**Kick-off: slim round robot vacuum cleaner with camera navigation**

Our customer makes precise plastic parts, small gears among them, for other appliance makers, and has its own toolroom. It now wants a complete machine to sell to retail brands: 30,000 a year, at a factory cost of 80 euros or less. How each part is made, and by whom, is open.

The users live in flats with low furniture, hard floors and short-pile carpet.

**Size and mass**
- Pass under furniture with an 85 mm gap. Body at most 370 mm across; soft bristles may reach further.
- At most 3 kg, so that one hand can carry it.

**Cleaning**
- Sweep a path at least 330 mm wide, at 0.25 m/s or more, and reach into corners.
- Suction 2,500 Pa. Exhaust filter of class H13 to EN 1822.
- Hold at least 0.25 litres of dust. A full load weighs up to 0.2 kg and must not upset the machine.
- Run 1.5 hours at normal suction, with a mean draw of 30 W at 14.4 V.
- No louder than 65 dB(A) at 1 m.

**Abuse and safety**
- Withstand a hand pressing with 100 N on the middle of the top, and 100 N at the front when it meets a wall.
- Never drive down stairs; stop when lifted.
- Meet IEC 60335-2-2.

**Existing accessories that it must fit**
- Dock: infrared beacon; two sprung contacts 81 mm apart, 122 mm ahead of the machine's centre, touching the underside 13 mm above the floor; 19 V, 0.6 A.
- Mains adapter: same supply, 5.5 x 2.1 mm plug.

**Use and service**
- Emptying is a one-handed job.
- The owner clears hair from rotating parts without tools.
- A repair shop can change a drive without cutting or regluing anything.

**Design reasoning**

## What the brief turns into

With a full load the machine weighs about 2.7 kg, or 26.5 N. Three cases size it:

- **Carpet.** I assume a drag of 0.2 of the weight: 5.3 N.
- **Hand on top.** 100 N over the axle, plus about 23 N of weight on the two wheels, is 62 N a wheel.
- **Full bin.** The driving torque reacts on the body and lifts its nose. The centre of mass must lie far enough ahead of the axle to resist that.

## Fitting everything under 85 mm

| Choice | Taken | Alternative | Why it loses |
|---|---|---|---|
| Axle | On the body's diameter, caster in front | 60 mm behind the centre | A 370 mm body would need a 490 mm circle to turn (185 + 60 = 245 mm radius) |
| Battery and dust | Battery in front, bin behind | Bin over battery | 9 belly + 2 + 38 battery + 2 + 32 dust + 21 filter = 104 mm |
| Fan | Inside the bin | In the chassis | It needs a second parting air joint, on the suction side; in the bin, four electrical contacts do |
| Drive motors | Brushed, with plastic gears | Brushless | Five more motor controllers; the cost aim rules them out |

The body is 330 mm across and 75 mm high. The battery stands under the main board, the roller lies 18 mm behind the axle, and the bin fills the rear.

The fan puts mass behind the axle. A 265 g steel block over the caster answers it with 0.265 × 9.81 × 0.117 = 0.30 N m. The nose is then held down by an estimated 0.36 N m with a full bin, against 0.30 N m from both wheels at rated torque. The 3 kg limit leaves room for the block.

## Wheels that follow the floor

Each 71 mm wheel hangs on an arm 53.6 mm long. The motor lies on the arm's pivot, so bumps hardly move it or its lead.

- **Torque.** Carpet needs 5.3 / 2 × 0.0355 = 0.09 N m a wheel; the drive is rated at 0.15. Three spur stages (12:44, 12:60, 12:42) give 64:1. The motor's 20 mN m stall becomes 1.28 N m, or about 0.8 after losses.
- **Speed.** 81 rpm × π × 0.071 m = 0.30 m/s.
- **Bearing.** It sits 3.5 mm from the tyre's middle, so 62 N at the tyre loads it with only about 73 N.
- **Suspension.** A 13 N spring, 26 mm above the pivot, gives 13 × 26 / 53.6 = 6 N at the tyre. The machine's weight overcomes it, so both arms rest on their upper stops and ride height stays fixed. The wheels can drop 22 mm.
- **Stop.** The hand load puts 62 × 53.6 / 23 = 144 N on a 6 mm pin on the gear cover, about 24 MPa at its root.

## Getting dirt to the inlet

Two three-armed side brushes sweep inward. They stand 102 mm to each side and reach 83 mm, which makes the path 370 mm wide and ends about 9 mm short of a square corner. Three 12:44 stages give 49:1 and 150 rpm. I allow 0.3 N of bristle drag: 0.025 N m, against 0.03 rated.

The roller's bristles reach 20.6 mm from an axis 20 mm above the floor, so they brush hard floors. Its blades stop at 19.7 mm and beat carpet only. Gears of 3:1 and a 2:1 belt turn it at 1,300 rpm. About 2 N of drag needs 0.04 N m, against 0.05 rated. A soft lip behind it rests on the floor, and a slope leads up to the bin.

## Air, dust and noise

Air passes a flap, the dust room, a mesh, the H13 filter, a closed duct, the fan and the rear grilles. The room under the filter has about 90 cm² of floor and is 32 mm high: 0.3 litres. Foam seals the joints. The bought brushless blower stands on rubber mounts, chosen for the noise limit.

## Walls, stairs and hands

The bumper moves 4 mm; two sprung arms return it and work a switch each. Ribs then stop it on the chassis. If the middle two take 100 N, each bears 50 N on about 2 × 7 mm, or 3.6 MPa. Four floor sensors watch for stairs. A dropped wheel or a missing bin stops all drives.

The bumper's lip rides on a ledge of the shell, which also takes a hand's weight there. A post under the deck props its middle.

## Materials and processes

At 30,000 a year moulds pay for themselves, and the customer can cut them. Walls get draft, and undercuts go to slides only where a face needs them.

| Pieces | Material | Process |
|---|---|---|
| Chassis, battery door | PC-ABS V0, around the battery | Injection moulded |
| Shell, bumper, skirts, hoods, roller housing, guard, fan cover | ABS | Injection moulded |
| Bin, lid, infrared window | PC | Injection moulded |
| Top plate, camera window | PC sheet | Die-cut |
| Wheel gear cases, roller drive case | PA6-GF30, to hold gear centres | Injection moulded |
| Gear covers, brush cases, caster fork | PA6 | Injection moulded |
| Gears | Acetal and PA6 | Injection moulded |
| Roller core | ABS | Injection moulded, then drilled for tufts |
| Tyres, roller blades, guard lip | TPE | Moulded onto their carriers |
| Brush hubs | TPU | Moulded over nylon tufts |
| Counterweight | Mild steel | Sawn, drilled, zinc plated |
| Charging pads | Nickel-plated brass | Stamped |
| Springs | Spring and stainless steel | Coiled |
| Gaskets | Foam | Die-cut |

One 44/12-tooth gear serves six places and one pinion four, which saves tools.

Bought: motors, blower, battery, filter, bearings, belt, camera, speaker, sensors, switches and screws.

## Leads

The body's wire leads plug in along the main board's edges; the camera has a flat cable. Like plugs have like pins, so a swapped lead does no harm. Leads to the top shell have 100 mm to spare, so that it can be laid aside. The fan is fed through four spring contacts at the bin's flank.

## Assembly and repair

1. Build and grease the wheel, brush and roller drives.
2. Fit pads, caster, counterweight and floor sensors to the chassis.
3. Lay in the drives from above, screw them down and hook on the wheel springs.
4. Fit switches, bumper arms and main board.
5. Close the shell with six screws from below; add the bumper.
6. Fit battery, guard and side brushes from below, then slide in the bin from behind.

For a repair the bumper and shell come off first. The wheel and roller drives then unscrew from above; the side brush drives do so once their brushes and the main board are out.

## Check against the brief

- **85 mm gap:** met, 75 mm.
- **370 mm body:** met, 332.4 mm over the rubber strip.
- **3 kg:** met by estimate, 2.5 kg.
- **330 mm path, 0.25 m/s:** met, 370 mm and 0.30 m/s. **Corners:** missed by 9 mm. Bristles of the 93 mm needed would touch the tyres, so the side brushes must stand 4 mm further forward and reach 90 mm.
- **2,500 Pa:** not shown. The blower's rating is just 2,500, with nothing in hand for leaks, and the filter takes 450 Pa at 7 litres a second. Suction at the floor is to be tested; a shortfall calls for a stronger blower.
- **H13:** met by the filter; leaks past the seals to be tested.
- **0.25 litres:** met as volume, 0.3. The inlet's sill is only 17 mm above the bin's floor, and 0.25 litres lie 28 mm deep, so whether the flap still opens with the bin nearly full is to be tested; if it sticks, the inlet must sit higher, and with it the filter just above and the machine's top.
- **Full load of 0.2 kg:** met by estimate at rated torque. A start at stall torque could lift the nose, so the software, still to be written, must hold blocked wheels under 0.18 N m each and take half a second over each start: (2.7 × 0.3 / 0.5 + 5.3) × 0.0355 = 0.25 N m from both wheels on carpet, under the 0.36 that holds the nose down.
- **1.5 hours:** to be tested. On paper the pack's 3,500 mAh cells give 14.4 × 3.5 / 30 = 1.68 h, enough until it has lost a tenth. Must an older pack still last 1.5 hours? Then it needs larger cells and a bigger bay. Cells of 3,200 mAh would give 14.4 × 3.2 / 30 = 1.54 h when new; that leaves 2 % in hand, and a worn pack would fall short.
- **65 dB(A), IEC 60335-2-2, stairs and lifting:** to be tested.
- **100 N on top:** to be tested. I estimate 32 MPa at worst for a short press. A lasting load reaches the plastic's creep limit at about 57 N, beside the camera's opening, where the deck must get a stiffening rib.
- **100 N in front:** the ribs hold, at 7.1 MPa even if one takes it all, against about 40 for ABS; the whole bumper is to be tested.
- **Carpet:** to be tested. The roller's height is fixed, so it can't follow deep pile.
- **Dock and adapter:** the pads lie 81 mm apart, 122 mm ahead and 12.8 mm above the floor, and the socket takes the 5.5 x 2.1 mm plug, so charging is met; finding the dock by its beacon is to be tested.
- **One-handed emptying:** met for taking the bin out, as the thumb presses the latch while two fingers pull. Missed for opening it: the lid's two latches are 124 mm apart and take a second hand. The filter under it also bars most of the dust's way out, so the dust room must open through its floor instead, by a flap whose catch the holding hand can reach; that reach and the flap's seal are to be tested.
- **Hair without tools:** met for the roller, which tilts out once its guard is unclipped, and partly for the caster, which pulls out with its wheel still pinned in the fork; missed for the side brushes, which take one screw each, and for the wheels, which come off only with their drives. The side brushes must snap onto their shafts and the caster's wheel into its fork, with a hold to be tested. May hair on the wheels be left to a repair shop?
- **Repair:** met; the blower is changed together with its glued gasket and soldered contact plate.
- **80 euros:** not costed; parts, moulds and labour must be priced before any mould is cut. Brushed motors, shared gears and moulded-in bearing seats serve it.

Inner rib roots in chassis and bin are sharp and must be rounded; drop tests should watch them.

The model that follows has none of these changes: the flap in the bin's floor, the side brushes' new place and reach, the snap fits of the side brushes and the caster's wheel, the deck's added rib and the rounded rib roots. They must be worked out, and the questions about the older pack and the wheels answered, before release.

design.py (build123d, millimetres) builds the pieces and their assembly, and ends with product, the parts list, where each made piece names the folder of its shop programs. Its other words: bodies: what moves as one, the first standing still; joins: how the copies of a body hold; joints: a tree, each at 0 in the pose drawn; stops: copies that meet at the end of a range; couples: gears, screws, belts and cables; followers: pushed along until they touch; rolls: how it runs on the floor; springs: their two ends; cables: drawn only; order: each copy with the way it comes from, and how far; show: about six seconds of the product at work; along: threaded on before the wire is fixed; bends: pressed aside as the other moves; limbs: a latch, tab or flap that bends as part of its piece; yearly: how many are made in a year; spec: the ratings, loads, sizes and flows of such a product; drives: what moves each axis; tools: tool points with their payload. Part 1 of 4:

FILE: design.py
"""Slim round robot vacuum cleaner with camera navigation. It drives toward -x; its left side is -y."""

import math
from functools import cache

from build123d import *


# Body
RADIUS, LEAN = 165, 1.8  # at the rim; the wall leans in above it
BELLY, RIM, TOP = 9, 26.5, 74
DRAFT, SHUT_OFF = 0.6, 3.2  # on walls, and on the edges of openings where steel meets steel
CHASSIS_WALL, SHELL_WALL, WALL = 2.8, 2.5, 2
FLOOR, DECK = BELLY + CHASSIS_WALL, TOP - SHELL_WALL
BEVEL_FOOT, BEVEL_TOP = 139, 21.5  # rear bevel: radius at the belly, height at the wall
NOSE_FOOT, NOSE_BEVEL, NOSE_RADIUS, NOSE_LIP = 130, 151, 157, 19.5  # the chassis inside the bumper
RAMP_START, RAMP_ANGLE = -92, 8
SEAM_FRONT, SEAM_REAR, CHEEK_END = -2.5, 5, -16
SEAM_BLEND, CHEEK_LEAN = 2, 4  # the cheek's front edge leans, behind the bumper
DECK_RADIUS, LEDGE_RADIUS, LEDGE = 149.3, 156.2, DECK - 0.05  # the ledge carries the bumper
PLATE_RADIUS, PLATE_THICKNESS = 148, 1
TOWERS = [(x, side * y) for x, y in ((18, 147), (82, 123), (-121, 76)) for side in (-1, 1)]
TOWER_TOP, TOWER_BORE, TOWER_SLOT = 56, 9.5, 1.2  # seat and hole are so much longer along the radius, for the mouldings' shrinkage
DECK_POST = (-26, -11)  # props the deck's middle on the chassis
RIBS_ACROSS, RIBS_ALONG = (-108, -74, -40, 12, 42), (-88, -56, -24, 24, 56, 88)  # under the deck

# Thread-forming screws: boss, pilot and clearance hole for 2.9, 2.2 and 2 mm
BOSS, PILOT, CLEAR = 6, 2.3, 3.2
SMALL_BOSS, SMALL_PILOT, SMALL_CLEAR = 4.8, 1.75, 2.4
SWITCH_PILOT, LEAD_IN, EAR_HALF, COLLAR = 1.6, 0.3, 4.5, 1.5
CORNER = 1  # radius between walls, inside

# Bumper
BUMPER_WALL, BUMPER_STROKE, BUMPER_LAP = 3, 4, 2.5  # its lip lies so far on the ledge
WINDOW_BOTTOM, WINDOW_TOP, WINDOW_END, WINDOW_CORNER, WINDOW_THICKNESS = 35.8, 61, -29, 11, 1.9
STRIP_BOTTOM, STRIP_TOP, STRIP_THICKNESS = 28.8, 34.4, 2.5
SKIRT_BOTTOM, SKIRT_FLANGE, SKIRT_LAP = 16.7, 155, 2  # its flange runs under the chassis
SKIRT_BEVEL, ARCH_R, ARCH_RISE = 4.2, 38, 1.15  # at its ends, and over the side brushes
SKIRT_MITRE = 6  # at the flange's end
SKIRT_SCREWS, SKIRT_SCREW_R = (4, 36, 78), 158.2  # degrees from the nose, clear of the cliff sensors, and radius
SKIRT_EAR, SKIRT_HEAD, SKIRT_SEAT, SKIRT_LUG_TOP = RIM + 0.4, 28.9, 30.5, 35.6  # the ears pass over the chassis' rim
TAB_SCREW, TAB_WIDTH, TAB_END, STOP_RIBS = (-130, 60), 12, -123, (3, 36)
SLEEVE_D, SLEEVE_LENGTH, SLEEVE_FLANGE = 5, 3.1, 1.2
LEVER_PIVOT, LEVER_SEAT, LEVER_TIP_Y, LEVER_TIP_R = (-132, 30), 37.5, 65, 2  # bumper arms
LEVER_Z = LEVER_SEAT + SLEEVE_LENGTH / 2
LEVER_SPRING_Y, LEVER_SPRING_X, LEVER_SPRING_D, LEVER_SPRING_WIRE, LEVER_SPRING_LENGTH = 50, -136.5, 4.6, 0.4, 16
EYE_ANGLES, EYE_RADIUS, EYE_Z = (-48, -22, 0, 22, 48), 142, 58  # infrared boards
EYE_BOARD, EYE_SCREW = (24, 26), 9.5

# Speaker panel and switch bezel, by their angle behind the flank
PANEL_ANGLE, PANEL_FOOT, PANEL_HEAD, PANEL_TOP, PANEL_CORNER = 19.8, 47, 43, 67, 6
SPEAKER_Z, SPEAKER_PITCH, SPEAKER_HOLE, SPEAKER_FIELD = 46, 6.2, 2.4, 31
SPEAKER_D, SPEAKER_SEAT = 28, 160.5
BEZEL_ANGLE, BEZEL_FACE, BEZEL_BOTTOM = 20, 162, 28
ROCKER_AT, JACK_AT = (-8, 40), (7, 36)  # forward of the bezel's middle, height
INSET_SCREW, INSET_SEAT, INSET_EAR = (19.5, 155.5), 54.5, 3.5  # both hang on two screws, so far across and out; the ears' half width
BEZEL_FLANGE, BEZEL_PROP = 1.6, (150, 158.8, 35)  # two ribs of the chassis stand behind its foot: from, to, top

# Drive wheels. The arm's frame: x from pivot to axle, z outward from the motor's face
WHEEL_D, WHEEL_WIDTH, TRACK, TREAD_BLOCKS, TREAD_DEPTH = 71, 18, 218, 18, 2
AXLE_Z, HUB_D = WHEEL_D / 2, 59
FINE, COARSE, SHIFT, BACKLASH = 0.5, 0.8, 0.3, 0.2  # modules; profile shift and backlash in modules
PINION_TEETH, FIRST_TEETH, SECOND_TEETH, OUTPUT_TEETH = 12, 44, 60, 42  # 64.2 : 1
STAGE = FINE * (PINION_TEETH + FIRST_TEETH) / 2
SECOND_AT = STAGE + FINE * (PINION_TEETH + SECOND_TEETH) / 2
ARM = SECOND_AT + COARSE * (PINION_TEETH + OUTPUT_TEETH) / 2
ARM_Y, ARM_DROP, CASE_DEPTH, NOSE_R, TAIL_R = 119.5, 24, 12.5, 15.2, 20.2
WHEEL_MID = TRACK / 2 - ARM_Y
SHAFT_END = WHEEL_MID - 4.1  # with room for its gate under the hub's web
CASE_SCREWS = [(19, -14.6), (19, 14.6), (ARM + 21, 0)]
JOURNAL_D, TRUNNION_D, STOP_AT, STOP_D, LUG_HEIGHT, LUG_R = 28, 8, 23, 6, 26, 4
FINGER, DROP_SWITCH_Y, TYRE_RELIEF = (-4.4, -2, 14, 27.5), 115.2, 1.2  # the finger as it stands with the wheel dropped
BEARING_AT, GEAR_BORE, GEAR_PIN, PIN_LENGTH, PIN_SEAT = -9.5, 2.15, 2, 16, 2.05  # each pin is trapped between two blind seats
CLUSTER_WHEEL, CLUSTER_LENGTH, PINION_LENGTH = 3, 7.3, 4.5
GEAR_HUB, GATE_R, GATE_ROOM = 8.4, 3.5, 0.6  # the gears' gates lie outside their thrust faces, and the covers stand so far clear of them
WELL, WELL_CORNER, HOOD_TOP = (-72, 38, 98.8, 136.4), 4, 68.6
HOOD_SCREWS, EAR = [(-79, 112), (45, 114), (-4, 143.4)], 2.4
SPRING_Y, SPRING_POST, SPRING_BAR, WHEEL_SPRING_D, WHEEL_SPRING_WIRE = 130, -4, 3, 6.5, 0.7
SPRING_Z, SPRING_SLOT = AXLE_Z + LUG_HEIGHT, (-56.4, 5, SPRING_Y - 3.7, SPRING_Y + 3.7)
SPRING_FRONT, SPRING_REAR = 1.5 - ARM, SPRING_POST + SPRING_BAR  # where the hooks bear: in the lug's slot and behind the bar
WHEEL_SPRING_LENGTH, DROP_LEAD_X, CLIFF_LEAD_X = SPRING_REAR - SPRING_FRONT, -37, -36
MOTOR_D, MOTOR_HOLES = 24.4, 17  # size 370 and size 300 cans
WHEEL_SHAFT, BRUSH_SHAFT, ROLLER_SHAFT = 8.2, 6.7, 6.8  # from the motor's face; each pinion is pressed on flush with the end

# Side brushes. The drive's frame: x from brush to motor, z up from the case's underside
BRUSH_AT, BRUSH_RADIUS, BRUSH_ARMS, BRUSH_HUB_D = (-100, 102), 83, 3, 22
BRUSH_HUB_BOTTOM, BRUSH_HUB_TOP, DISH_TOP_R, DISH_FOOT_R = 12, 18.5, 13, 36
BRUSH_DRIVE_Z, BRUSH_DRIVE_ANGLE, BRUSH_CASE_R, BRUSH_CASE_DEPTH = 22.4, 72, 13.6, 13.8
BRUSH_MOTOR_AT = 3 * STAGE
BRUSH_MOUNTS, BRUSH_COVER_SCREWS = [(14, -17.2), (14, 17.2), (59.2, 0)], [(33, -15), (33, 15)]
BRUSH_SQUARE, BRUSH_SQUARE_END, BRUSH_WEB = 4.5, 14.6, 1.4
BRUSH_PINS = [(STAGE, -0.5), (2 * STAGE, -1.3)]  # place and foot of each gear pin
BRUSH_POSE = 19 * 360 / FIRST_TEETH
ARM_LINE = [(9, 15), (18, 12.9), (25, 10.1), (31, 7)]  # middle of a brush arm: radius, height
TUFT_LINE = [(27, 9.1), (31, 7), (40, 3.3), (52, 1.3), (66, 0.8), (BRUSH_RADIUS, 0.9)]

# Roller. Its drive's frame: origin on the roller's axis at the chamber's end, y down, z to the right
ROLLER_X, ROLLER_Z, ROLLER_LENGTH, CORE_D, CORE_BORE = 18, 20, 155, 16, 7.6
BRISTLE_R, BLADE_R = 20.6, 19.7  # the bristles bend on a hard floor, the blades beat a carpet
CHAMBER_R, CHAMBER_END, BLADE_LENGTH, BLADE_TWIST = 21.5, 78.2, 146, -54  # the ends lead, and gather the dirt to the middle
TUFT_ROWS, TUFTS_A_ROW = (60, 120, 240, 300), 24  # degrees from the first blade; seen from its end the roller is a full disc
TUFT_COUNT = len(TUFT_ROWS) * TUFTS_A_ROW
GROOVE_WIDTH, GROOVE_DEPTH, TUFT_HOLE, TUFT_DEPTH, TUFT_DRILL = 2.6, 1.8, 2.5, 3.5, 5.6  # the holes go through into the core's bore
DUCT_HALF, DUCT_TOP, DUCT_END, DUCT_FLANGE, SCOOP_FOOT, SCOOP_WALL = 54, 44, 44.5, 4, 38.9, 2.4
HOUSING_SCREWS, CASE_MOUNTS = [(-10, -62), (-10, 22), (34, -85)], [(25.4, -3), (4, -25.6)]
BELT_PITCH, BELT_LENGTH, BELT_WIDTH, SMALL_PULLEY, LARGE_PULLEY = 2, 110, 4, 16, 32  # GT2
ROLLER_PINION, ROLLER_GEAR, BELT_CENTRES, ROLLER_DRIVE_ANGLE = 14, 42, 30.6, 218
ROLLER_MOTOR_AT = BELT_CENTRES + FINE * (ROLLER_PINION + ROLLER_GEAR) / 2
DRIVE_CASE_R, DRIVE_CASE_DEPTH, ROLLER_MOTOR_HOLES, ROLLER_HEX = 13.6, 12, 16, 8.4
DRIVE_COVER_SCREWS = [(14, -14.6), (14, 14.6), (ROLLER_MOTOR_AT + 14.6, 0)]
CAP_SQUARE, SHIELD_SETBACK, CROWN = 12, 1.2, 10  # the hexagon is crowned by so many degrees
GUARD, GUARD_BOTTOM, GUARD_CHAMFER, MOUTH = (-11, 45, -88, 95), 4, 8, (2, 33.5, -75, 75)
GUARD_LATCHES = [(-1, -45), (-1, 45), (1, -66), (1, 66)]  # side of the roller and y
NICHE_R, BARB, BARB_HALF = CHAMBER_R + 1.3, 0.8, 3.3  # the latches stand in niches, clear of the bristles
LIP_HEEL, LIP_LENGTH, LIP_R, LIP_TOP = 28.6, 143, BRISTLE_R + 0.5, 7.5  # its face follows the bristles
LIP_KEYS, LIP_KEY = 9, (34.9, 36.3, -4, 4)  # slots in the guard, which the lip fills

# Caster, charging pads, battery, cliff sensors
CASTER_X, CASTER_TRAIL, CASTER_D, CASTER_WIDTH, CASTER_AXLE_LENGTH, FORK_R = -117, 3.5, 22, 18, 28, 19.2
FORK_ROOF, FORK_TOP, CASTER_WELL_TOP, STEM_D, STEM_BOSS_TOP = 24.4, 30.5, 31.3, 4, 47.5
STEM_HEAD, STEM_NECK, STEM_BARB, STEM_SLIT = FORK_ROOF - 0.2, STEM_D - 0.8, 0.3, 10
STEM_GROOVE = (STEM_BOSS_TOP - 2 - STEM_HEAD, STEM_BOSS_TOP - 0.45 - STEM_HEAD)
WEIGHT_SIZE, WEIGHT_SEAT, WEIGHT_BORE, WEIGHT_SCREWS = (50, 44.45, 15.875), CASTER_WELL_TOP + CHASSIS_WALL, 10, [(-18, 17.5), (18, -17.5)]  # 1 3/4 x 5/8 in bar
PAD_AT, PAD_LENGTH, PAD_WIDTH, PAD_THICKNESS = (-122, 40.5), 18, 21, 0.46
PAD_LEG, PAD_TAB, PAD_RISE = 6, 2.5, PAD_THICKNESS + CHASSIS_WALL
BATTERY_X, BATTERY_SIZE, BATTERY_ROOF = -68, (38, 75, 38), 50.5
DOOR, DOOR_SCREWS = (-91, -45, -53, 53), [(BATTERY_X, -47), (BATTERY_X, 47)]
DOOR_NOTCH = (DOOR[0] - 2, BATTERY_X, -6, 6)  # for a fingernail and the door's gate
PLUG_BAY, PLUG_ROOF, PLUG_AT, PLUG_SIZE, PLUG_BOTTOM = (-54, -20, -32, -12), 44, (-26, -22), (7.4, 15.5, 24), 25  # the battery's plug
CLIFFS = [(-145.8, -23, -81), (-145.8, 23, 81), (-40, -143.2, 0), (-40, 143.2, 0)]  # x, y, turn
CLIFF_SIZE, CLIFF_EAR, CLIFF_SEAT = (16, 6.5, 12), 11.5, 8

# Boards, camera and button
BOARD, BOARD_Z, BOARD_THICKNESS, BOARD_CHAMFER = (-112, -36, -72, 72), 56, 1.6, 15
BOARD_SCREWS = [(x, side * y) for x, y in ((-100, 31), (-54, 47)) for side in (-1, 1)]
CAMERA_X, CAMERA_SEAT, CAMERA_SCREW, CAMERA_WINDOW_D = -5, 62, 10, 16
BUTTON_X, BUTTON_D, BUTTON_SEAT, BUTTON_SCREW, BUTTON_BOARD, BUTTON_SOCKET_Y, BUTTON_STROKE = 28, 16, 63, 14, (22, 36), -8, 0.3
BUTTON_PLAY = 0.4  # under the deck, so that no stack of tolerances holds the switch down
SWITCH_HOLES, SWITCH_THICKNESS, SWITCH_HINGE, SWITCH_LEVER = 6.5, 5.8, (-5.5, 5), 12.8  # ultra-subminiature microswitch
LEVER_FREE, LEVER_PRESSED, LEVER_CURL = 20, 0, 1.3  # its lever's angle: the curl stands 11.2 and 6.8 from the holes, and trips between 7.4 and 8.6
SWITCH_REACH = SWITCH_HINGE[1] + 0.5 + LEVER_CURL
SIGNAL_WIRE, MOTOR_WIRE, POWER_WIRE, CORE_COLOURS = 0.8, 1.1, 1.5, ("red", "black", "yellow", "white", "blue", "green")  # AWG 28, 24 and 22
SERIES = {"PH": (2, 1.95, 1.35, 6.25, 4.8), "XH": (2.5, 2.45, 2.3, 9.2, 6.1)}  # JST: pitch, end, back, mouth, height
SOCKETS = {  # series, pins, edge of the main board, place along it; like plugs have like pins, so that no swapped lead does harm
    "left wheel": ("PH", 6, "left", -57), "left drop": ("PH", 2, "left", -70), "left cliff": ("PH", 4, "left", -81),
    "left brush": ("XH", 2, "left", -92), "speaker": ("XH", 3, "rear", -58.5),
    "right wheel": ("PH", 6, "right", -57), "right drop": ("PH", 2, "right", -70), "right cliff": ("PH", 4, "right", -81),
    "right brush": ("XH", 2, "right", -92), "jack": ("PH", 3, "rear", 58),
    "left pad": ("PH", 3, "front", -42.8), "left bumper": ("PH", 2, "front", -34.6), "left front cliff": ("PH", 4, "front", -12.2),
    "right pad": ("PH", 3, "front", 42.8), "right bumper": ("PH", 2, "front", 34.6), "right front cliff": ("PH", 4, "front", 12.2),
    "left outer eye": ("PH", 5, "corner", -62.5), "left eye": ("PH", 5, "front", -24.4), "middle eye": ("PH", 5, "front", 0),
    "right eye": ("PH", 5, "front", 24.4), "right outer eye": ("PH", 5, "corner", 62.5),
    "bin switch": ("PH", 2, "rear", -49), "button": ("PH", 4, "rear", -38),
    "battery": ("XH", 5, "rear", -22), "roller": ("XH", 2, "rear", 15), "fan": ("XH", 4, "rear", 28), "power": ("XH", 6, "rear", 44),
}

# Dust bin
BIN_FRONT, BIN_HALF, BIN_ANGLE, BIN_RIM, BIN_TOP = 50.3, 98.4, 40.4, 65, 67
BAY_GAP, BAY_FRONT_GAP, BAY_WALL, RAIL_EDGE, RAIL_END = 0.5, 1.65, 2.9, 94, 84
BIN_STEP, BIN_CHAMFER = 0.5, (2, 1.1)  # the step along its foot, and its upper rear edge
BIN_ROOM_R, GRIP, GRIP_TOP = 161.2, (139.5, 152, -22, 22), 21  # the grip is a pocket for two fingers under the latch
INLET_HALF, INLET_BOTTOM, INLET_TOP, FLAP_FILM = 50, 28, 42, 0.075
PARTITION = [(80, 99.4), (116, 84), (116, 58), (86, 34)]  # its right half
FAN_X, FAN_D, FAN_SEAT, FAN_TOP, FAN_INLET = 120, 65, 24, 46, 26
PLENUM_HALF, PLENUM_BOTTOM, PLENUM_WALL = 26, FAN_TOP + 2, 1.7  # the duct from filter to fan
FAN_EAR_RADIUS, FAN_EAR_ANGLES, FAN_EAR, FAN_MOUNT = 37, (55, 235, 305), 1.9, 1.5
FAN_BOSS_TOP = FAN_SEAT + FAN_EAR - SLEEVE_LENGTH  # the sleeves seat here, and squeeze the mounts by 20 %
COVER_SCREWS, COVER_SEAT = [(x, side * y) for x, y in ((113, 100), (141, 54)) for side in (-1, 1)], 30
COVER_WELL, COVER_WELL_WALL = 6.6, 1.5  # the cover's screws lie in wells that reach down to bosses on the bin's floor
FILTER, FILTER_BOTTOM, FILTER_TOP, FILTER_WALL = (54.2, 83.2, -90, 90), 43, 63.8, 1.5
FILTER_DEPTH, PLEATS, FILTER_WINDOWS = 11, 72, 6  # 0.03 m2 of medium
FILTER_OUTLET = FILTER_BOTTOM + FILTER_DEPTH + 1
LID_SNAP_Y, LID_SNAP_Z, LID_TONGUE_Y, LID_EDGE = 62, 54, 71, 3
LID_GASKET, THICK_GASKET, THIN_GASKET, INLET_GASKET = 1.8, 3, 2, 2.5  # soft foam, each squeezed by 30 to 34 %
GRILLE_ANGLE, GRILLE_Z, GRILLE_FIELD, GRILLE_SINK = 57.5, 47.6, (78, 33), 0.8  # degrees behind the flank, middle, width and height, depth
GRILLE_PITCH, BRICK_HEIGHT, BRICK_SINK, SLOT_HEIGHT = 4.5, 3.2, 1.5, 1.8
# Half of each row, from the field's middle: where each brick starts and ends, and whether a slot goes through it
EDGE_ROW = [(1, 22, False), (24, 36, False)]
THREE_SLOTS = [(0, 8.5, True), (11, 28, True), (30.5, 41, False)]
FOUR_SLOTS = [(1.25, 16.5, True), (19, 34, True), (36.5, 44, False)]
GRILLE_ROWS = [EDGE_ROW, THREE_SLOTS, FOUR_SLOTS, THREE_SLOTS, FOUR_SLOTS, THREE_SLOTS, EDGE_ROW]
LATCH_X, LATCH_THICKNESS, LATCH_WIDTH, LATCH_BOTTOM, LATCH_STROKE, LATCH_HOOK = 159.4, 3, 20, 36, 3.2, 2.3
LATCH_BACK, LATCH_PAD, LATCH_WALL, LATCH_PLAY = 153.2, 48, 2.5, 0.15  # the thumb's recess: its back and its floor
LATCH_SPRING_D, LATCH_SPRING_WIRE, LATCH_SPRING_LENGTH = 4, 0.4, 13
CONTACT_RADIUS, CONTACT_Z, CONTACT_WIDTH, CONTACT_SCREW = 146, 52, 20, 7.5
CONTACT_GAP, CONTACT_PITCH, CONTACT_TAIL, CONTACT_STRIP = BAY_GAP + 0.4, 3, -9, (2, 0.3)
CONTACT_PRESS = 1.5  # each leaf's deflection; the latched bin's play takes at most 0.45 off it


def tan(degrees):
    return math.tan(math.radians(degrees))


def polar(radius, degrees):
    return radius * math.cos(math.radians(degrees)), radius * math.sin(math.radians(degrees))


def wall_radius(z):
    return RADIUS - (z - RIM) * tan(LEAN)


def ramp_height(x):
    return BELLY + (RAMP_START - x) * tan(RAMP_ANGLE)


def bin_face(z):
    return BIN_FRONT - (z - BELLY) * tan(DRAFT)


def both(*points):
    return [(x, side * y) for x, y in points for side in (-1, 1)]


def grown(box, by):
    return box[0] - by, box[1] + by, box[2] - by, box[3] + by


def spot(place, x=0, y=0, z=0):
    return tuple((place * Pos(x, y, z)).position)


# Frames of the modules; side is -1 on the left and 1 on the right
FLIP = Rot(180, 0, 0)
ALONG_X, ALONG_Y = Plane.YZ.location, Plane.XZ.location  # sketches in (y, z) toward +x, and in (x, z) toward -y


def facing(degrees):
    """Sketches in (across, height), extruded outward at that bearing."""
    return Rot(0, 0, degrees) * ALONG_X


def arm_frame(side):
    return Pos(-ARM, side * ARM_Y, AXLE_Z) * Rot(-90 * side, 0, 0)


def brush_frame(side):
    return Pos(BRUSH_AT[0], side * BRUSH_AT[1], BRUSH_DRIVE_Z) * Rot(0, 0, -side * BRUSH_DRIVE_ANGLE)


def lever_frame(side):
    return Pos(LEVER_PIVOT[0], side * LEVER_PIVOT[1], LEVER_Z) * Rot(90 - 90 * side, 0, 0)


def eye_frame(angle):
    return Rot(0, 0, 180 + angle) * Pos(EYE_RADIUS, 0, EYE_Z) * FLIP


def skirt_frame(angle):
    """At a screw of the right skirt; x points outward."""
    return Rot(0, 0, 180 - angle) * Pos(SKIRT_SCREW_R, 0)


def socket_frame(name):
    series, _, edge, along = SOCKETS[name]
    back = SERIES[series][3]
    corner = (BOARD[0] + abs(along) - BOARD[3] + BOARD_CHAMFER, along, 90 - math.copysign(45, along))
    x, y, turn = {"left": (along, BOARD[2], 180), "right": (along, BOARD[3], 0), "front": (BOARD[0], along, 90), "rear": (BOARD[1], along, -90), "corner": corner}[edge]
    return Pos(x, y, BOARD_Z + BOARD_THICKNESS) * Rot(0, 0, turn) * Pos(0, -back)


def drop_switch_frame(side):
    return Pos(FINGER[1] - ARM + SWITCH_REACH, side * DROP_SWITCH_Y, AXLE_Z + FINGER[3]) * Rot(0, 0, -90) * FLIP


def bumper_switch_frame(side):
    return Pos(LEVER_PIVOT[0] + 12, side * (LEVER_PIVOT[1] + 1.5 + SWITCH_REACH), LEVER_Z - 3) * Rot(0, 0, 90 + 90 * side)


def switch_pose(seat, side):
    """On the right a switch lies on its other face, so that its lever points as on the left."""
    return seat * Pos(0, 0, SWITCH_THICKNESS) * Rot(0, 180, 0) if side > 0 else seat


def pad_frame(side):
    return Pos(PAD_AT[0], side * PAD_AT[1], ramp_height(PAD_AT[0])) * Rot(0, RAMP_ANGLE, 0) * Pos(0, 0, -PAD_THICKNESS)


CLIFF_FRAMES = [Pos(x, y, NOSE_LIP) * Rot(0, 0, turn) for x, y, turn in CLIFFS]
ROLLER_FRAME = Pos(ROLLER_X, CHAMBER_END, ROLLER_Z) * Rot(-90, 0, 0)
DRIVE_TURN = Rot(0, 0, ROLLER_DRIVE_ANGLE)
BIN_SWITCH_FRAME = Pos(bin_face(52) - SWITCH_REACH, -40, DUCT_TOP + WALL + 3) * Rot(0, 0, -90)
PANEL_FRAME, BEZEL_FRAME = facing(PANEL_ANGLE - 90), facing(90 - BEZEL_ANGLE)
INSET_SCREWS = [spot(frame, way * INSET_SCREW[0], 0, INSET_SCREW[1])[:2] for frame in (PANEL_FRAME, BEZEL_FRAME) for way in (-1, 1)]
FLANK = Rot(0, 0, 90 - BIN_ANGLE) * Pos(CONTACT_RADIUS, 0, 0)  # x along the bin's right flank, y away from the bin
WEIGHT_FRAME = Pos(CASTER_X, 0, WEIGHT_SEAT)
FAN_EARS = [(FAN_X + x, y) for x, y in (polar(FAN_EAR_RADIUS, angle) for angle in FAN_EAR_ANGLES)]


# Sketches and features
def rect(x0, x1, y0, y1, r=0):
    with BuildSketch() as sketch:
        with Locations(((x0 + x1) / 2, (y0 + y1) / 2)):
            if r:
                RectangleRounded(abs(x1 - x0), abs(y1 - y0), r)
            else:
                Rectangle(abs(x1 - x0), abs(y1 - y0))
    return sketch.sketch


def discs(d, *centres):
    with BuildSketch() as sketch:
        with Locations(*[centre[:2] for centre in centres or [(0, 0)]]):
            Circle(d / 2)
    return sketch.sketch


def radial_slots(d, centres):
    """Oblong holes that point to the body's middle."""
    with BuildSketch() as sketch:
        for x, y in centres:
            with Locations((x, y)):
                SlotOverall(d + TOWER_SLOT, d, rotation=math.degrees(math.atan2(y, x)))
    return sketch.sketch


def hexagon(across_flats):
    with BuildSketch() as sketch:
        RegularPolygon(across_flats / 2, 6, major_radius=False)
    return sketch.sketch


def outline(*corners):
    """A polygon; a corner's third number is its radius."""
    with BuildSketch() as sketch:
        Polygon(*[corner[:2] for corner in corners], align=None)
        for x, y, radius in (corner for corner in corners if len(corner) == 3 and corner[2] > 0):
            fillet(sketch.vertices().sort_by_distance((x, y, 0))[0], radius)
    return sketch.sketch


def oval(r0, length, r1):
    """Two circles on the x axis and their tangents."""
    angle = math.degrees(math.acos((r0 - r1) / length))
    (x0, y0), (x1, y1) = polar(r0, angle), polar(r1, angle)
    with BuildSketch() as sketch:
        with BuildLine():
            Line((x0, y0), (length + x1, y1))
            ThreePointArc((length + x1, y1), (length + r1, 0), (length + x1, -y1))
            Line((length + x1, -y1), (x0, -y0))
            ThreePointArc((x0, -y0), (-r0, 0), (x0, y0))
        make_face()
    return sketch.sketch


def merged(*sketches, less=()):
    with BuildSketch() as sketch:
        add(list(sketches))
        if less:
            add(list(less), mode=Mode.SUBTRACT)
    return sketch.sketch


def ribbon(line, thicknesses):
    """A curved strip along a line of points."""
    with BuildSketch() as sketch:
        with BuildLine():
            upper = Spline(*[(x, y + t / 2) for (x, y), t in zip(line, thicknesses)])
            lower = Spline(*[(x, y - t / 2) for (x, y), t in zip(line, thicknesses)])
            Line(upper @ 0, lower @ 0)
            Line(upper @ 1, lower @ 1)
        make_face()
    return sketch.sketch


@cache
def teeth(module, count, shift):
    """Involute spur teeth, 20 degrees. A pinion (shift over 0) has a tooth on +x, a wheel a gap."""
    pitch, pressure = module * count / 2, math.radians(20)
    base, tip, root = pitch * math.cos(pressure), pitch + module * (1 + shift), pitch - module * (1.25 - shift)
    radii = (root, (max(base, root) + tip) / 2, tip)
    rolls = [math.acos(min(base / r, 1)) for r in radii]
    halves = [math.degrees((math.pi / 2 + 2 * shift * math.tan(pressure) - BACKLASH / 2) / count + math.tan(pressure) - pressure - math.tan(a) + a) for a in rolls]
    edges, step = [], 360 / count
    for k in range(count):
        middle = (k + (shift < 0) / 2) * step
        rising, falling = ([polar(r, middle + way * half) for r, half in zip(radii, halves)] for way in (-1, 1))
        edges += [Edge.make_three_point_arc(*rising), Edge.make_line(rising[2], falling[2]),
            Edge.make_three_point_arc(*falling[::-1]), Edge.make_line(falling[0], polar(root, middle + step - halves[0]))]
    return Face(Wire(edges))


def pulley_radius(count):
    return count * BELT_PITCH / math.tau - 0.254


def pulley_teeth(count):
    with BuildSketch() as sketch:
        Circle(pulley_radius(count))
        with PolarLocations(pulley_radius(count) - 0.18, count):
            Circle(0.58, mode=Mode.SUBTRACT)
    return sketch.sketch


def drafted(sketch, z0, z1, taper=DRAFT, on=Location()):
    """The sketch at z0, extruded to z1. It narrows on its way by taper, or widens if that is negative."""
    neutral, solids = Plane((0, 0, z0), z_dir=(0, 0, z1 - z0)), []
    for face in sketch.faces():
        solid = Solid.extrude(Pos(0, 0, z0) * face, (0, 0, z1 - z0))
        if taper:
            solid = solid.draft([wall for wall in solid.faces() if abs(wall.normal_at().Z) < 0.5], neutral, taper)
        solids.append(on * solid)
    return solids


def pad(sketch, z0, z1, taper=DRAFT, on=Location()):
    add(drafted(sketch, z0, z1, taper, on))


def pocket(sketch, z0, z1, taper=DRAFT, on=Location()):
    add(drafted(sketch, z0, z1, taper, on), mode=Mode.SUBTRACT)


def trim(sketch, z0, z1, taper=DRAFT, on=Location()):
    add(drafted(sketch, z0, z1, taper, on), mode=Mode.INTERSECT)


def softened(room, mouth):
    """A room with its corners rounded, all but those in its mouth at that height."""
    def is_corner(solid, edge):
        normals = [face.normal_at(edge @ 0.5) for face in solid.faces() if edge in face.edges()]
        return abs((edge @ 0.5).Z - mouth) > 0.01 and normals[0].get_angle(normals[-1]) > 5 and not edge.is_interior

    return [solid.fillet(CORNER, [edge for edge in solid.edges() if is_corner(solid, edge)]) for solid in room.solids()]


def tray(sketch, mouth, floor, taper=DRAFT, on=Location()):
    """A pocket whose floor is rounded into its walls."""
    for solid in drafted(sketch, mouth, floor, taper):
        add(on * solid.fillet(CORNER, solid.edges().filter_by_position(Axis.Z, floor - 0.01, floor + 0.01)), mode=Mode.SUBTRACT)


def bosses(d, centres, top, root):
    """Round bosses of that diameter at their free end."""
    pad(discs(d, *centres), top, root, -DRAFT)


def lead_in(d, mouth, toward, *centres, size=LEAD_IN, on=Location()):
    """A chamfer at the mouth of round holes."""
    pocket(discs(d + 2 * size, *centres), mouth, mouth + math.copysign(size + 0.1, toward - mouth), 45, on)


def gear_bore(d, z0, z1):
    pocket(discs(d), z0, z1, 0)
    lead_in(d, z0, z1)
    lead_in(d, z1, z0)


def gate_groove(centre, face):
    """In a cover, round the thrust face of a gear."""
    pocket(merged(discs(GEAR_HUB + 1, centre), less=[discs(4.8, centre)]), face, face + GATE_ROOM, 3)


def journal(d, root, end):
    """A round shaft with a chamfered end."""
    edge = end - math.copysign(LEAD_IN, end - root)
    pad(discs(d), root, edge, 0)
    pad(discs(d), edge, end, 45)


def spigots(plan, inset, between, face, depth):
    """Tapered arcs on a cover, which enter the ends of its case before the pins meet their seats."""
    pad(merged(plan(inset), less=[plan(inset + 1.6), rect(*between, -30, 30)]), face, face - depth, 2.5)


def collars(centres, face):
    """Under two ears of a module; they locate it on the chassis' bosses."""
    pad(discs(2 * EAR_HALF - 0.4, *centres), face, face - COLLAR, 0)
    pocket(discs(BOSS + 0.2, *centres), face, face - COLLAR, -10)


def ribbed_bore(d):
    """Eight crush ribs, 0.09 tight, take up the mould's scatter."""
    return merged(discs(d + 0.4), less=[discs(1.6, *[polar((d - 0.09 + 1.6) / 2, 45 * k) for k in range(8)])])


def bearing_seat(d, centre, floor, mouth):
    """Ribbed at its floor, with a wider mouth that leads the bearing in."""
    grip = floor + math.copysign(2.7, mouth - floor)
    pocket(Pos(*centre) * ribbed_bore(d), floor, grip, 0)
    pocket(discs(d + 0.7, centre), grip, mouth, -3)


def spin(*corners, mode=Mode.ADD):
    """Revolves a profile of (radius, height) about z."""
    revolve(Plane.XZ * outline(*corners), Axis.Z, mode=mode)


def ring(inner, outer, z0, z1):
    with BuildPart() as part:
        pad(discs(outer), z0, z1, 0)
        pocket(discs(inner), z0, z1, 0)
    return part.part


def flat(sketch, thickness):
    with BuildPart() as part:
        extrude(sketch, thickness, dir=(0, 0, 1))
    return part.part


def mirrored(piece):
    with BuildPart() as part:
        add(piece)
        mirror(about=Plane.XZ, mode=Mode.REPLACE)
    return part.part


def switch_seat(frame, depth):
    """A pedestal under a microswitch, with its peg and pilot hole."""
    pad(rect(-5.2, 5.2, -2.1, 2.1, 1.5), 0, -depth, -DRAFT, frame)
    pad(discs(2, (-SWITCH_HOLES / 2, 0)), 0, 2.8, 0, frame)
    pocket(discs(SWITCH_PILOT, (SWITCH_HOLES / 2, 0)), 0, -6, DRAFT, frame)


# Chassis
@cache
def bowl(inset):
    """The chassis up to its rim, made smaller by inset."""
    top, z, shift = RIM + (inset == CHASSIS_WALL), BELLY + inset, 0.24 * inset
    with BuildPart() as rear:
        spin((0, z), (BEVEL_FOOT - shift, z), (RADIUS - 0.2 - inset, BEVEL_TOP + 0.6 * inset, 5 - inset), (RADIUS - inset, top), (0, top))
        step = [(SEAM_REAR + inset, 170), (SEAM_REAR + inset, 160 - inset / 4), (-9 + inset, 130 - inset / 4)]
        trim(outline((170, -170), (170, 170), *step, *[(x, -y) for x, y in step[::-1]]), top, 0)
    with BuildPart() as body:
        spin((0, z), (NOSE_FOOT - shift, z), (NOSE_BEVEL - shift, NOSE_LIP + inset), (NOSE_RADIUS - 0.1 - inset, NOSE_LIP + inset, inset / 2), (NOSE_RADIUS - inset, top), (0, top))
        pocket(outline((RAMP_START + 20, ramp_height(RAMP_START + 20) + inset), (-165, ramp_height(-165) + inset), (-165, 0), (RAMP_START + 20, 0)), -170, 170, 0, ALONG_Y)
        add(rear.part)
    return body.part


def bay_plan(gap, front_gap, half=BIN_HALF):
    """The bin's outline at the belly, made larger by a gap; its flanks are radial."""
    shift = (gap - 0.4) / math.cos(math.radians(BIN_ANGLE))
    right = [(BIN_FRONT - front_gap, half + gap), ((half + gap) * tan(BIN_ANGLE) - shift, half + gap), (170 * tan(BIN_ANGLE) - shift, 170), (200, 170)]
    return outline(*right, *[(x, -y) for x, y in right[::-1]])


def battery_bay():
    x, y = BATTERY_SIZE[0] / 2 + 1, BATTERY_SIZE[1] / 2 + 1
    return BATTERY_X - x, BATTERY_X + x, -y, y


def door_plan(by=0):
    """Over the battery, with a tongue over its plug."""
    return merged(rect(*grown(DOOR, by), 5 + by), rect(*grown(PLUG_BAY, 4 + by), 5 + by))


@cache
def under_rooms(wall):
    """The chassis' rooms that open downward, made larger by a wall."""
    thin, sill = wall * 0.7, BELLY + WALL + wall
    with BuildPart() as dish:
        spin((0, 0), (DISH_FOOT_R + wall / 4, 0), (DISH_FOOT_R + wall / 4, BELLY - 0.2 + wall), (DISH_TOP_R + wall / 4, NOSE_LIP + wall), (0, NOSE_LIP + wall))
    with BuildPart() as rooms:
        pad(merged(door_plan(0.2 + wall), rect(*grown(DOOR_NOTCH, wall), 1.5 + wall)), 0, sill, 0)
        pad(rect(*grown(PLUG_BAY, wall), 2 + wall), 0, PLUG_ROOF + wall)
        for plan, roof in ((rect(*grown(battery_bay(), wall), 2 + wall), BATTERY_ROOF + wall), (discs(2 * (FORK_R + 1.4 + wall), (CASTER_X, 0)), CASTER_WELL_TOP + wall)):
            pad(plan, 0, roof)
            fillet(rooms.edges().filter_by_position(Axis.Z, roof - 0.01, roof + 0.01), (CHASSIS_WALL + wall) / 2)
        fillet([edge for edge in rooms.edges().filter_by_position(Axis.Z, sill - 0.01, sill + 0.01) if edge.is_interior], CORNER)
        pad(discs(TOWER_BORE + 0.2 + 2 * thin, *TOWERS), 0, TOWER_TOP - CHASSIS_WALL + wall)
        pad(discs(4.8 + 2 * thin, *BOARD_SCREWS), 0, BOARD_Z - 9 + thin)
        with Locations(*both(BRUSH_AT)):
            add(dish.part)
        for x, y in both(TAB_SCREW):
            pad(rect(*grown((-170, TAB_END + BUMPER_STROKE + 1, y - TAB_WIDTH / 2 - 1, y + TAB_WIDTH / 2 + 1), wall)), NOSE_LIP + wall, 0, -DRAFT)
        pad(discs(8.4 + 2 * thin, *DOOR_SCREWS), BELLY + 4 + wall, 0, -DRAFT)
    return rooms.part


def well_plan(side, wall):
    return rect(*grown((WELL[0], WELL[1], *sorted((side * WELL[2], side * WELL[3]))), wall), WELL_CORNER + wall)


def chamber_plan(wall, end=CHAMBER_END, duct_end=DUCT_END):
    return merged(rect(ROLLER_X - CHAMBER_R - wall, ROLLER_X + CHAMBER_R + wall, -CHAMBER_END - wall, end), rect(ROLLER_X, duct_end, -DUCT_HALF - wall, DUCT_HALF + wall))


def niche_plan(inner, outer, half):
    """At each latch of the guard, between two distances from the roller's axis."""
    return merged(*[rect(ROLLER_X + way * inner, ROLLER_X + way * outer, y - half, y + half) for way, y in GUARD_LATCHES])


def scoop_section(inset):
    """The slope from the guard up to the inlet's sill, moved back by inset; it ends in the bay's wall."""
    wall = BIN_FRONT - BAY_FRONT_GAP - BAY_WALL
    slope, back = (INLET_BOTTOM - BELLY) / (wall + 0.5 - SCOOP_FOOT), wall + 0.5 - inset / 4
    return outline((SCOOP_FOOT + inset, BELLY), (back + 0.2, BELLY), (back, BELLY + (back - SCOOP_FOOT - inset) * slope))


def scoop(inset):
    """Above the roller's axis it stands between the housing's walls."""
    with BuildPart() as body:
        pad(scoop_section(inset), inset - DUCT_HALF - 1, DUCT_HALF + 1 - inset, 0, ALONG_Y)
        for side in (-1, 1):
            pocket(rect(0, 60, side * (DUCT_HALF - 0.3), side * 70), ROLLER_Z, INLET_TOP, -DRAFT)
        if inset:
            trim(rect(0, 60, inset - DUCT_HALF, DUCT_HALF - inset), BELLY, INLET_BOTTOM)
    return body.part


def inlet_plan(by=0):
    return rect(*grown((-INLET_HALF, INLET_HALF, INLET_BOTTOM, INLET_TOP), by), 3 + by)


def saddles(side):
    """The arm's two bearings, half in the chassis and half in the hood."""
    return [*drafted(discs(JOURNAL_D + 0.3), WELL[2] - ARM_Y - 4, WELL[2] - ARM_Y + 2, 0, arm_frame(side)),
        *drafted(discs(TRUNNION_D + 0.2), WELL[3] - ARM_Y - 2, WELL[3] - ARM_Y + 4, 0, arm_frame(side))]


def stop_slot(side):
    """The slot that bounds the arm's swing."""
    x, drop = polar(STOP_AT, ARM_DROP)
    front, rear, low, high = x - ARM - STOP_D / 2 - 0.4, STOP_AT - ARM + STOP_D / 2 + 0.4, AXLE_Z - drop - STOP_D / 2, AXLE_Z + STOP_D / 2
    return drafted(outline((front, low), (rear, low), (rear + 0.2, AXLE_Z), (rear, high), (front, high), (front - 0.2, AXLE_Z)), -side * (WELL[3] - 1), -side * (WELL[3] + 3), 0, ALONG_Y)


def plug_plan(by=0):
    (x, y), (depth, width, _) = PLUG_AT, PLUG_SIZE
    return rect(*grown((x - depth / 2, x + depth / 2, y - width / 2, y + width / 2), by))


def pin_reliefs():
    """Room for the boss under each brush case."""
    return drafted(discs(5.2, *[spot(brush_frame(side), STAGE) for side in (-1, 1)]), BRUSH_DRIVE_Z + BRUSH_PINS[0][1] - 1, BRUSH_DRIVE_Z, 0)


def weight_screws():
    return [spot(WEIGHT_FRAME, *at) for at in WEIGHT_SCREWS]


def stem_socket():
    """The bore for the caster's stem, with a barb that slopes both ways."""
    r, neck, top = STEM_D / 2 + 0.05, STEM_D / 2 - STEM_BARB, STEM_BOSS_TOP
    with BuildPart() as bore:
        spin((0, CASTER_WELL_TOP), (r + 0.4, CASTER_WELL_TOP), (r + 0.05, CASTER_WELL_TOP + 0.4), (r, top - 2), (neck, top - 1.3), (neck, top - 0.8), (neck + 0.8, top), (0, top))
    return Pos(CASTER_X, 0, 0) * bore.part


def stem_slits():
    return drafted(Pos(CASTER_X, 0) * merged(rect(-5, 5, -0.65, 0.65), rect(-0.65, 0.65, -5, 5)), STEM_BOSS_TOP, STEM_BOSS_TOP - STEM_SLIT)


def chassis_fittings():
    """Walls, ribs and bosses inside the chassis"""
    mounts = [spot(brush_frame(side), *at) for side in (-1, 1) for at in BRUSH_MOUNTS]
    seat_x = LEVER_SPRING_X + LEVER_SPRING_LENGTH
    with BuildPart() as room:
        add(bowl(CHASSIS_WALL / 2))
        spin((0, RIM), (RADIUS - 2.7, RIM), (wall_radius(TOP) - 2.7, TOP), (0, TOP))
    with BuildPart() as part:
        add(under_rooms(CHASSIS_WALL))
        pad(bay_plan(BAY_GAP + BAY_WALL, BAY_FRONT_GAP + BAY_WALL), BELLY, DECK - 0.2)
        pad(merged(chamber_plan(WALL, duct_end=DUCT_END + 2), niche_plan(CHAMBER_R, NICHE_R + WALL, 6.5)), ROLLER_Z, BELLY, -DRAFT)
        for side in (-1, 1):
            pad(well_plan(side, WALL), AXLE_Z, BELLY, -DRAFT)
            (x0, y0), (x1, y1), (x2, y2) = [(x, side * y) for x, y in HOOD_SCREWS]
            pad(merged(rect(x0, WELL[0] - 1, y0 - 0.7, y0 + 0.7), rect(WELL[1] + 1, x1, y1 - 0.7, y1 + 0.7), rect(x2 - 0.7, x2 + 0.7, side * (WELL[3] + 1), y2)), AXLE_Z - COLLAR - 0.5, BELLY, -DRAFT)
            y = side * LEVER_SPRING_Y
            pad(merged(rect(seat_x - 4, seat_x + 1.6, y - 4.2, y + 4.2), less=[rect(seat_x - 5, seat_x, y - 2.7, y + 2.7)]), LEVER_Z + 3, BELLY, -DRAFT)
            switch_seat(bumper_switch_frame(side), 26)
        bosses(BOSS, both(*HOOD_SCREWS), AXLE_Z, BELLY)
        bosses(BOSS, mounts, BRUSH_DRIVE_Z + BRUSH_CASE_DEPTH - EAR, BELLY)
        bosses(BOSS, HOUSING_SCREWS, ROLLER_Z, BELLY)
        bosses(BOSS + 1, both(LEVER_PIVOT), LEVER_SEAT, BELLY)
        bosses(BOSS, both(TAB_SCREW), NOSE_LIP + 11.5, NOSE_LIP)
        bosses(BOSS, DOOR_SCREWS, BELLY + 14, BELLY + 4)
        bosses(BOSS, BOARD_SCREWS, BOARD_Z, BOARD_Z - 9)
        pad(radial_slots(BOSS + 3.8, TOWERS), TOWER_TOP + 1.5, TOWER_TOP - 1, -DRAFT)
        bosses(SMALL_BOSS, [spot(frame, CLIFF_EAR) for frame in CLIFF_FRAMES], NOSE_LIP + CLIFF_SEAT, BELLY)
        bosses(STEM_D + 3, [(CASTER_X, 0)], STEM_BOSS_TOP, CASTER_WELL_TOP)
        bosses(BOSS, weight_screws(), WEIGHT_SEAT, BELLY)
        # Ribs across the floor, and from the rear towers to the rim
        across = [rect(x - 0.8, x + 0.8, -WELL[2] + 1, WELL[2] - 1) for x in (-38, -24)]
        along = [rect((battery_bay() if y > 0 else PLUG_BAY)[1] + 1, ROLLER_X - CHAMBER_R - 1, y - 0.8, y + 0.8) for y in (-29, -15, 11, 34)]
        pad(merged(*across), FLOOR + 13, BELLY, -DRAFT)
        pad(merged(*along), FLOOR + 8, BELLY, -DRAFT)
        for x, y in TOWERS[:4]:
            pad(rect(math.hypot(x, y) + 5.6, RADIUS, -0.8, 0.8), RIM - 0.5, BELLY, -DRAFT, Rot(0, 0, math.degrees(math.atan2(y, x))))
        inner, outer, top = BEZEL_PROP
        pad(merged(*[rect(inner, outer, way * INSET_SCREW[0] - 0.8, way * INSET_SCREW[0] + 0.8) for way in (-1, 1)]), top, BELLY, -DRAFT, Rot(0, 0, 90 - BEZEL_ANGLE))
        add(room.part, mode=Mode.INTERSECT)
        pocket(discs(PILOT, *both(*HOOD_SCREWS)), AXLE_Z, AXLE_Z - 18)
        pocket(discs(PILOT, *mounts), BRUSH_DRIVE_Z + BRUSH_CASE_DEPTH - EAR, NOSE_LIP + 1)
        pocket(discs(PILOT, *both(LEVER_PIVOT)), LEVER_SEAT, NOSE_LIP - 1)
        pocket(discs(PILOT, *HOUSING_SCREWS), ROLLER_Z, FLOOR)
        pocket(discs(PILOT, *weight_screws()), WEIGHT_SEAT, WEIGHT_SEAT - 11)
        pocket(discs(SMALL_PILOT, *[spot(frame, CLIFF_EAR) for frame in CLIFF_FRAMES]), NOSE_LIP + CLIFF_SEAT, NOSE_LIP + 2)
    return part.part


def chassis_blind_holes():
    """Pilot holes that are cored from below."""
    return [*drafted(discs(PILOT, *both(TAB_SCREW)), NOSE_LIP, NOSE_LIP + 9.5), *drafted(discs(PILOT, *DOOR_SCREWS), BELLY + 4, BELLY + 12.6)]


def pad_slots():
    return merged(*[rect(x + way * (PAD_LENGTH / 2 - 0.2) - 0.6, x + way * (PAD_LENGTH / 2 - 0.2) + 0.6, y - PAD_LEG / 2 - 0.1, y + PAD_LEG / 2 + 0.1)
        for x, y in both(PAD_AT) for way in (-1, 1)])

@cache
def make_chassis():
    with BuildPart() as part:
        add(bowl(0))
        add(bowl(CHASSIS_WALL), mode=Mode.SUBTRACT)
        add(chassis_fittings())
        add(under_rooms(0), mode=Mode.SUBTRACT)
        add(chassis_blind_holes(), mode=Mode.SUBTRACT)
        # Bin bay with its two ramped rails, the air inlet, and notches for the bin's switch, contacts and lid latches
        rail = outline((BIN_FRONT - 3, BELLY), (RAIL_END, BELLY), (RAIL_END, FLOOR - 1.4), (RAIL_END - 4, FLOOR), (BIN_FRONT - 3, FLOOR))
        with BuildPart(mode=Mode.SUBTRACT) as bay:
            pad(bay_plan(BAY_GAP, BAY_FRONT_GAP), BELLY, TOP, -DRAFT)
            fillet([edge for edge in bay.edges().filter_by_position(Axis.X, 0, BIN_FRONT) if BELLY + 1 < edge.center().Z < TOP - 1], CORNER)
            for side in (-1, 1):
                pocket(rail, side * RAIL_EDGE, side * (BIN_HALF + 2), 0, ALONG_Y)
        pocket(inlet_plan(), BIN_FRONT, DUCT_END - 1, 1, ALONG_X)
        pocket(rect(-7.2, 9.4, 2.2, 8), TOP - DUCT_TOP, -0.4, DRAFT, BIN_SWITCH_FRAME)
        pocket(merged(*[rect(DUCT_END - 1, BIN_FRONT, y - 8, y + 8) for y in (-LID_SNAP_Y, LID_SNAP_Y)]), TOP, LID_SNAP_Z - 5)
        pocket(rect(-CONTACT_WIDTH / 2 - 0.4, CONTACT_WIDTH / 2 + 0.4, -1, 5), TOP, CONTACT_Z - 0.2, DRAFT, FLANK)
        # Roller chamber, wheel wells and brush seats
        pocket(merged(chamber_plan(0, CHAMBER_END + 15), niche_plan(CHAMBER_R - 1, NICHE_R, 4.5)), ROLLER_Z, 0)
        pocket(rect(ROLLER_X - CAP_SQUARE / 2 - 0.3, ROLLER_X + CAP_SQUARE / 2 + 0.3, -CHAMBER_END - 4, -CHAMBER_END + 1), ROLLER_Z, 0)
        add(scoop(0))
        add(scoop(SCOOP_WALL), mode=Mode.SUBTRACT)
        for side in (-1, 1):
            pocket(well_plan(side, 0), AXLE_Z, 0)
            add([*saddles(side), *stop_slot(side)], mode=Mode.SUBTRACT)
        pocket(discs(2 * BRUSH_CASE_R + 2, *both(BRUSH_AT)), RIM, NOSE_LIP + CHASSIS_WALL)
        pocket(discs(10.8, *both(BRUSH_AT)), NOSE_LIP, RIM, 0)
        add(pin_reliefs(), mode=Mode.SUBTRACT)
        # Windows and holes
        for frame in CLIFF_FRAMES:
            pocket(rect(-CLIFF_SIZE[0] / 2 - 0.3, CLIFF_SIZE[0] / 2 + 0.3, -CLIFF_SIZE[1] / 2 - 0.3, CLIFF_SIZE[1] / 2 + 0.3), CLIFF_SEAT, -8, DRAFT, frame)
        pocket(pad_slots(), BELLY, NOSE_LIP, 0)
        pocket(plug_plan(0.1), PLUG_ROOF - 1, PLUG_ROOF + 4, 0)
        add(stem_socket(), mode=Mode.SUBTRACT)
        add(stem_slits(), mode=Mode.SUBTRACT)  # four fingers, which let the caster go at a pull of 25 N
        pocket(radial_slots(BOSS + 0.7, TOWERS), TOWER_TOP + 2, TOWER_TOP, 3)
        pocket(radial_slots(CLEAR + 0.2, TOWERS), TOWER_TOP - 3, TOWER_TOP, 0)
        pocket(discs(PILOT, *BOARD_SCREWS), BOARD_Z, BOARD_Z - 10)
    return part.part


@cache
def make_battery_door():
    """Flush in a recess of the belly, with two sunk screws"""
    with BuildPart() as part:
        pad(door_plan(), BELLY + WALL, BELLY, 2)
        pad(discs(8.2, *DOOR_SCREWS), BELLY + WALL, BELLY + 4, 2)
        pocket(discs(6, *DOOR_SCREWS), BELLY, BELLY + 2.6, 2)
        pocket(discs(CLEAR, *DOOR_SCREWS), BELLY, BELLY + 4, 0)
    return part.part


def make_battery_pad():
    return flat(rect(-10, 10, -30, 30, 2), 2)


def make_counterweight():
    """Over the caster. With a full bin it holds the nose down by 0.36 N m, more than the wheels' rated torque"""
    length, width, height = WEIGHT_SIZE
    with BuildPart() as part:
        pad(rect(-length / 2, length / 2, -width / 2, width / 2), 0, height, 0)
        pocket(merged(discs(WEIGHT_BORE), discs(CLEAR, *WEIGHT_SCREWS)), 0, height, 0)
    return part.part


def pad_legs():
    """For each leg of a charging pad: its way along x, its bend, and its straight length through the belly."""
    upright, lean = polar(1, RAMP_ANGLE)
    return [(way, 90 + way * RAMP_ANGLE, (PAD_RISE - 3 * PAD_THICKNESS * (1 + way * lean)) / upright) for way in (-1, 1)]


@cache
def make_charging_pad(folded=True):
    """Two legs stand upright through the sloping belly and are folded outward inside it; the lead is soldered to the rear one."""
    t, flat_half, hinge = PAD_THICKNESS, PAD_LENGTH / 2 - 2 * PAD_THICKNESS, Axis((0, 0, 0), (0, -1, 0))
    section = rect(-PAD_LEG / 2, PAD_LEG / 2, -2 * t, -t)
    with BuildPart() as part:
        pad(rect(-flat_half, flat_half, -PAD_WIDTH / 2, PAD_WIDTH / 2, 1.5), 0, t, 0)
        for way, angle, length in pad_legs():
            frame = Rot(0, 0, 90 - 90 * way) * Pos(flat_half, 0, 2 * t)
            runs = [(angle, length), (angle, PAD_TAB)] if folded else [(angle, length + math.radians(angle) * 1.5 * t + PAD_TAB)]
            for bend, straight in runs:
                add(frame * Solid.revolve((ALONG_X * section).face(), bend, hinge))
                pad(section, 0, straight, 0, frame * Rot(0, -bend, 0) * ALONG_X)
                frame = frame * Rot(0, -bend, 0) * Pos(straight, 0, -3 * t) * FLIP
    return part.part


# Top shell
@cache
def dome(inset):
    """The top shell, made smaller by inset: full size behind the seam, stepped in under the bumper."""
    low, top = RIM - (inset > 0), TOP - inset
    with BuildPart() as rear:
        spin((0, low), (wall_radius(low) - inset, low), (wall_radius(top) - inset, top, 3 - inset), (0, top))
        trim(rect(SEAM_REAR + inset, 170, -170, 170), low, TOP)
        if not inset:
            fillet(rear.faces().sort_by(Axis.X)[0].edges().sort_by(Axis.Z)[1:], SEAM_BLEND)
    with BuildPart() as body:
        spin((0, low), (NOSE_RADIUS + 0.5 - inset, low), (LEDGE_RADIUS - inset, LEDGE - inset), (DECK_RADIUS + 0.1 - inset, LEDGE - inset), (DECK_RADIUS - inset, top, 1 - inset), (0, top))
        add(rear.part)
    return body.part


def panel_plan(by=0, bottom=RIM):
    foot, head = PANEL_FOOT / 2 + by, PANEL_HEAD / 2 + by
    foot += (RIM - bottom) * (foot - head) / (PANEL_TOP - RIM)
    return outline((-foot, bottom), (foot, bottom), (head, PANEL_TOP + by, PANEL_CORNER + by), (-head, PANEL_TOP + by, PANEL_CORNER + by))


def bezel_plan(by=0):
    (rocker, z), (jack, _) = ROCKER_AT, JACK_AT
    low = max(BEZEL_BOTTOM - by, RIM + 0.3)
    return merged(rect(rocker - 9 - by, rocker + 9 + by, low, z + 12 + by), rect(rocker, jack + 7 + by, low, BEZEL_BOTTOM + 15 + by))


def bin_opening():
    return drafted(bay_plan(BAY_GAP + 0.7, 0), BIN_TOP + 0.3, 0, -DRAFT)


def shell_openings():
    """Behind the bumper, over the bin, and for the speaker panel."""
    top = LEDGE - SHELL_WALL
    return [*drafted(rect(-200, CHEEK_END - (top - RIM) * tan(CHEEK_LEAN), -200, 200), top, 0, -CHEEK_LEAN), *bin_opening(),
        *drafted(panel_plan(0.15, RIM - 2), 158, 170, 0, PANEL_FRAME)]


def eye_screws():
    return [spot(eye_frame(angle), 0, way * EYE_SCREW) for angle in EYE_ANGLES for way in (-1, 1)]


@cache
def make_top_shell():
    small = [(eye_screws(), EYE_Z), (both((CAMERA_X, CAMERA_SCREW)), CAMERA_SEAT), (both((BUTTON_X, BUTTON_SCREW)), BUTTON_SEAT), ([spot(FLANK, 0, CONTACT_SCREW)], CONTACT_Z + 6),
        (INSET_SCREWS, INSET_SEAT)]
    with BuildPart() as part:
        add(dome(0))
        add(dome(SHELL_WALL), mode=Mode.SUBTRACT)
        add(shell_openings(), mode=Mode.SUBTRACT)
        pocket(bezel_plan(0.1), 158, 170, 0, BEZEL_FRAME)
        # Bosses, guide ribs over the bin and stiffening ribs
        bosses(BOSS, TOWERS, TOWER_TOP, DECK)
        pocket(discs(PILOT, *TOWERS), TOWER_TOP, DECK - 0.5)
        for centres, seat in small:
            bosses(SMALL_BOSS, centres, seat, DECK)
            pocket(discs(SMALL_PILOT, *centres), seat, DECK - 0.5)
        for end, y in both((130, 88), (148, 30)):
            pad(rect(BIN_FRONT + 2, end, y - 0.6, y + 0.6), BIN_TOP + 0.2, DECK, -DRAFT)
            pocket(outline((end - 9, BIN_TOP), (end + 1, BIN_TOP), (end + 1, BIN_TOP + 2.5)), -y - 2, -y + 2, 0, ALONG_Y)
        pad(merged(*[rect(RIBS_ACROSS[0], RIBS_ACROSS[-1], y - 0.6, y + 0.6) for y in RIBS_ALONG], *[rect(x - 0.6, x + 0.6, -90, 90) for x in RIBS_ACROSS]), DECK - 2.6, DECK, 0)
        x, y = DECK_POST
        pad(merged(rect(x - 4, x + 4, y - 0.65, y + 0.65), rect(x - 0.65, x + 0.65, y - 1.8, y + 3)), PLUG_ROOF + CHASSIS_WALL, DECK, -DRAFT)
        # Reliefs over the tyres, and the camera's and button's openings
        pocket(merged(*[rect(-12, 12, side * (WELL[2] + 0.2), side * ARM_Y, 2) for side in (-1, 1)]), DECK, DECK + TYRE_RELIEF)
        pocket(discs(10.2, (CAMERA_X, 0)), DECK, TOP, 0)
        pocket(discs(BUTTON_D + 0.4, (BUTTON_X, 0)), DECK, TOP, 0)
    return part.part


def top_plate_holes():
    return [(CAMERA_WINDOW_D + 0.3, (CAMERA_X, 0)), (BUTTON_D + 0.8, (BUTTON_X, 0))]


def make_top_plate():
    return flat(merged(discs(2 * PLATE_RADIUS), less=[discs(d, at) for d, at in top_plate_holes()]), PLATE_THICKNESS)


def make_camera_window():
    return flat(discs(CAMERA_WINDOW_D), PLATE_THICKNESS)


def make_button():
    """Flush with the top plate; its flange lies under the deck, its stem on the switch"""
    r, top, flange = BUTTON_D / 2, TOP + PLATE_THICKNESS, DECK - BUTTON_PLAY
    with BuildPart() as part:
        spin((0, top), (r - 0.1, top, 0.5), (r, flange), (r + 1.8, flange), (r + 1.8, flange - 1.2), (r - 1.5, flange - 1.2),
            (r - 1.6, top - 1.6), (1.6, top - 1.6), (1.5, BUTTON_SEAT + 5), (0, BUTTON_SEAT + 5))
    return part.part


def wall_band(outer, inner, z0, z1):
    """A band of the leaning wall, between two depths under its face."""
    with BuildPart() as band:
        spin((wall_radius(z0) - inner, z0), (wall_radius(z0) - outer, z0), (wall_radius(z1) - outer, z1), (wall_radius(z1) - inner, z1))
    return band.part


def cut_from_wall(outer, inner, plan, frame, z0=RIM - 1):
    with BuildPart() as patch:
        add(wall_band(outer, inner, z0, TOP))
        trim(plan, 100, 170, 0, frame)
    return patch.part
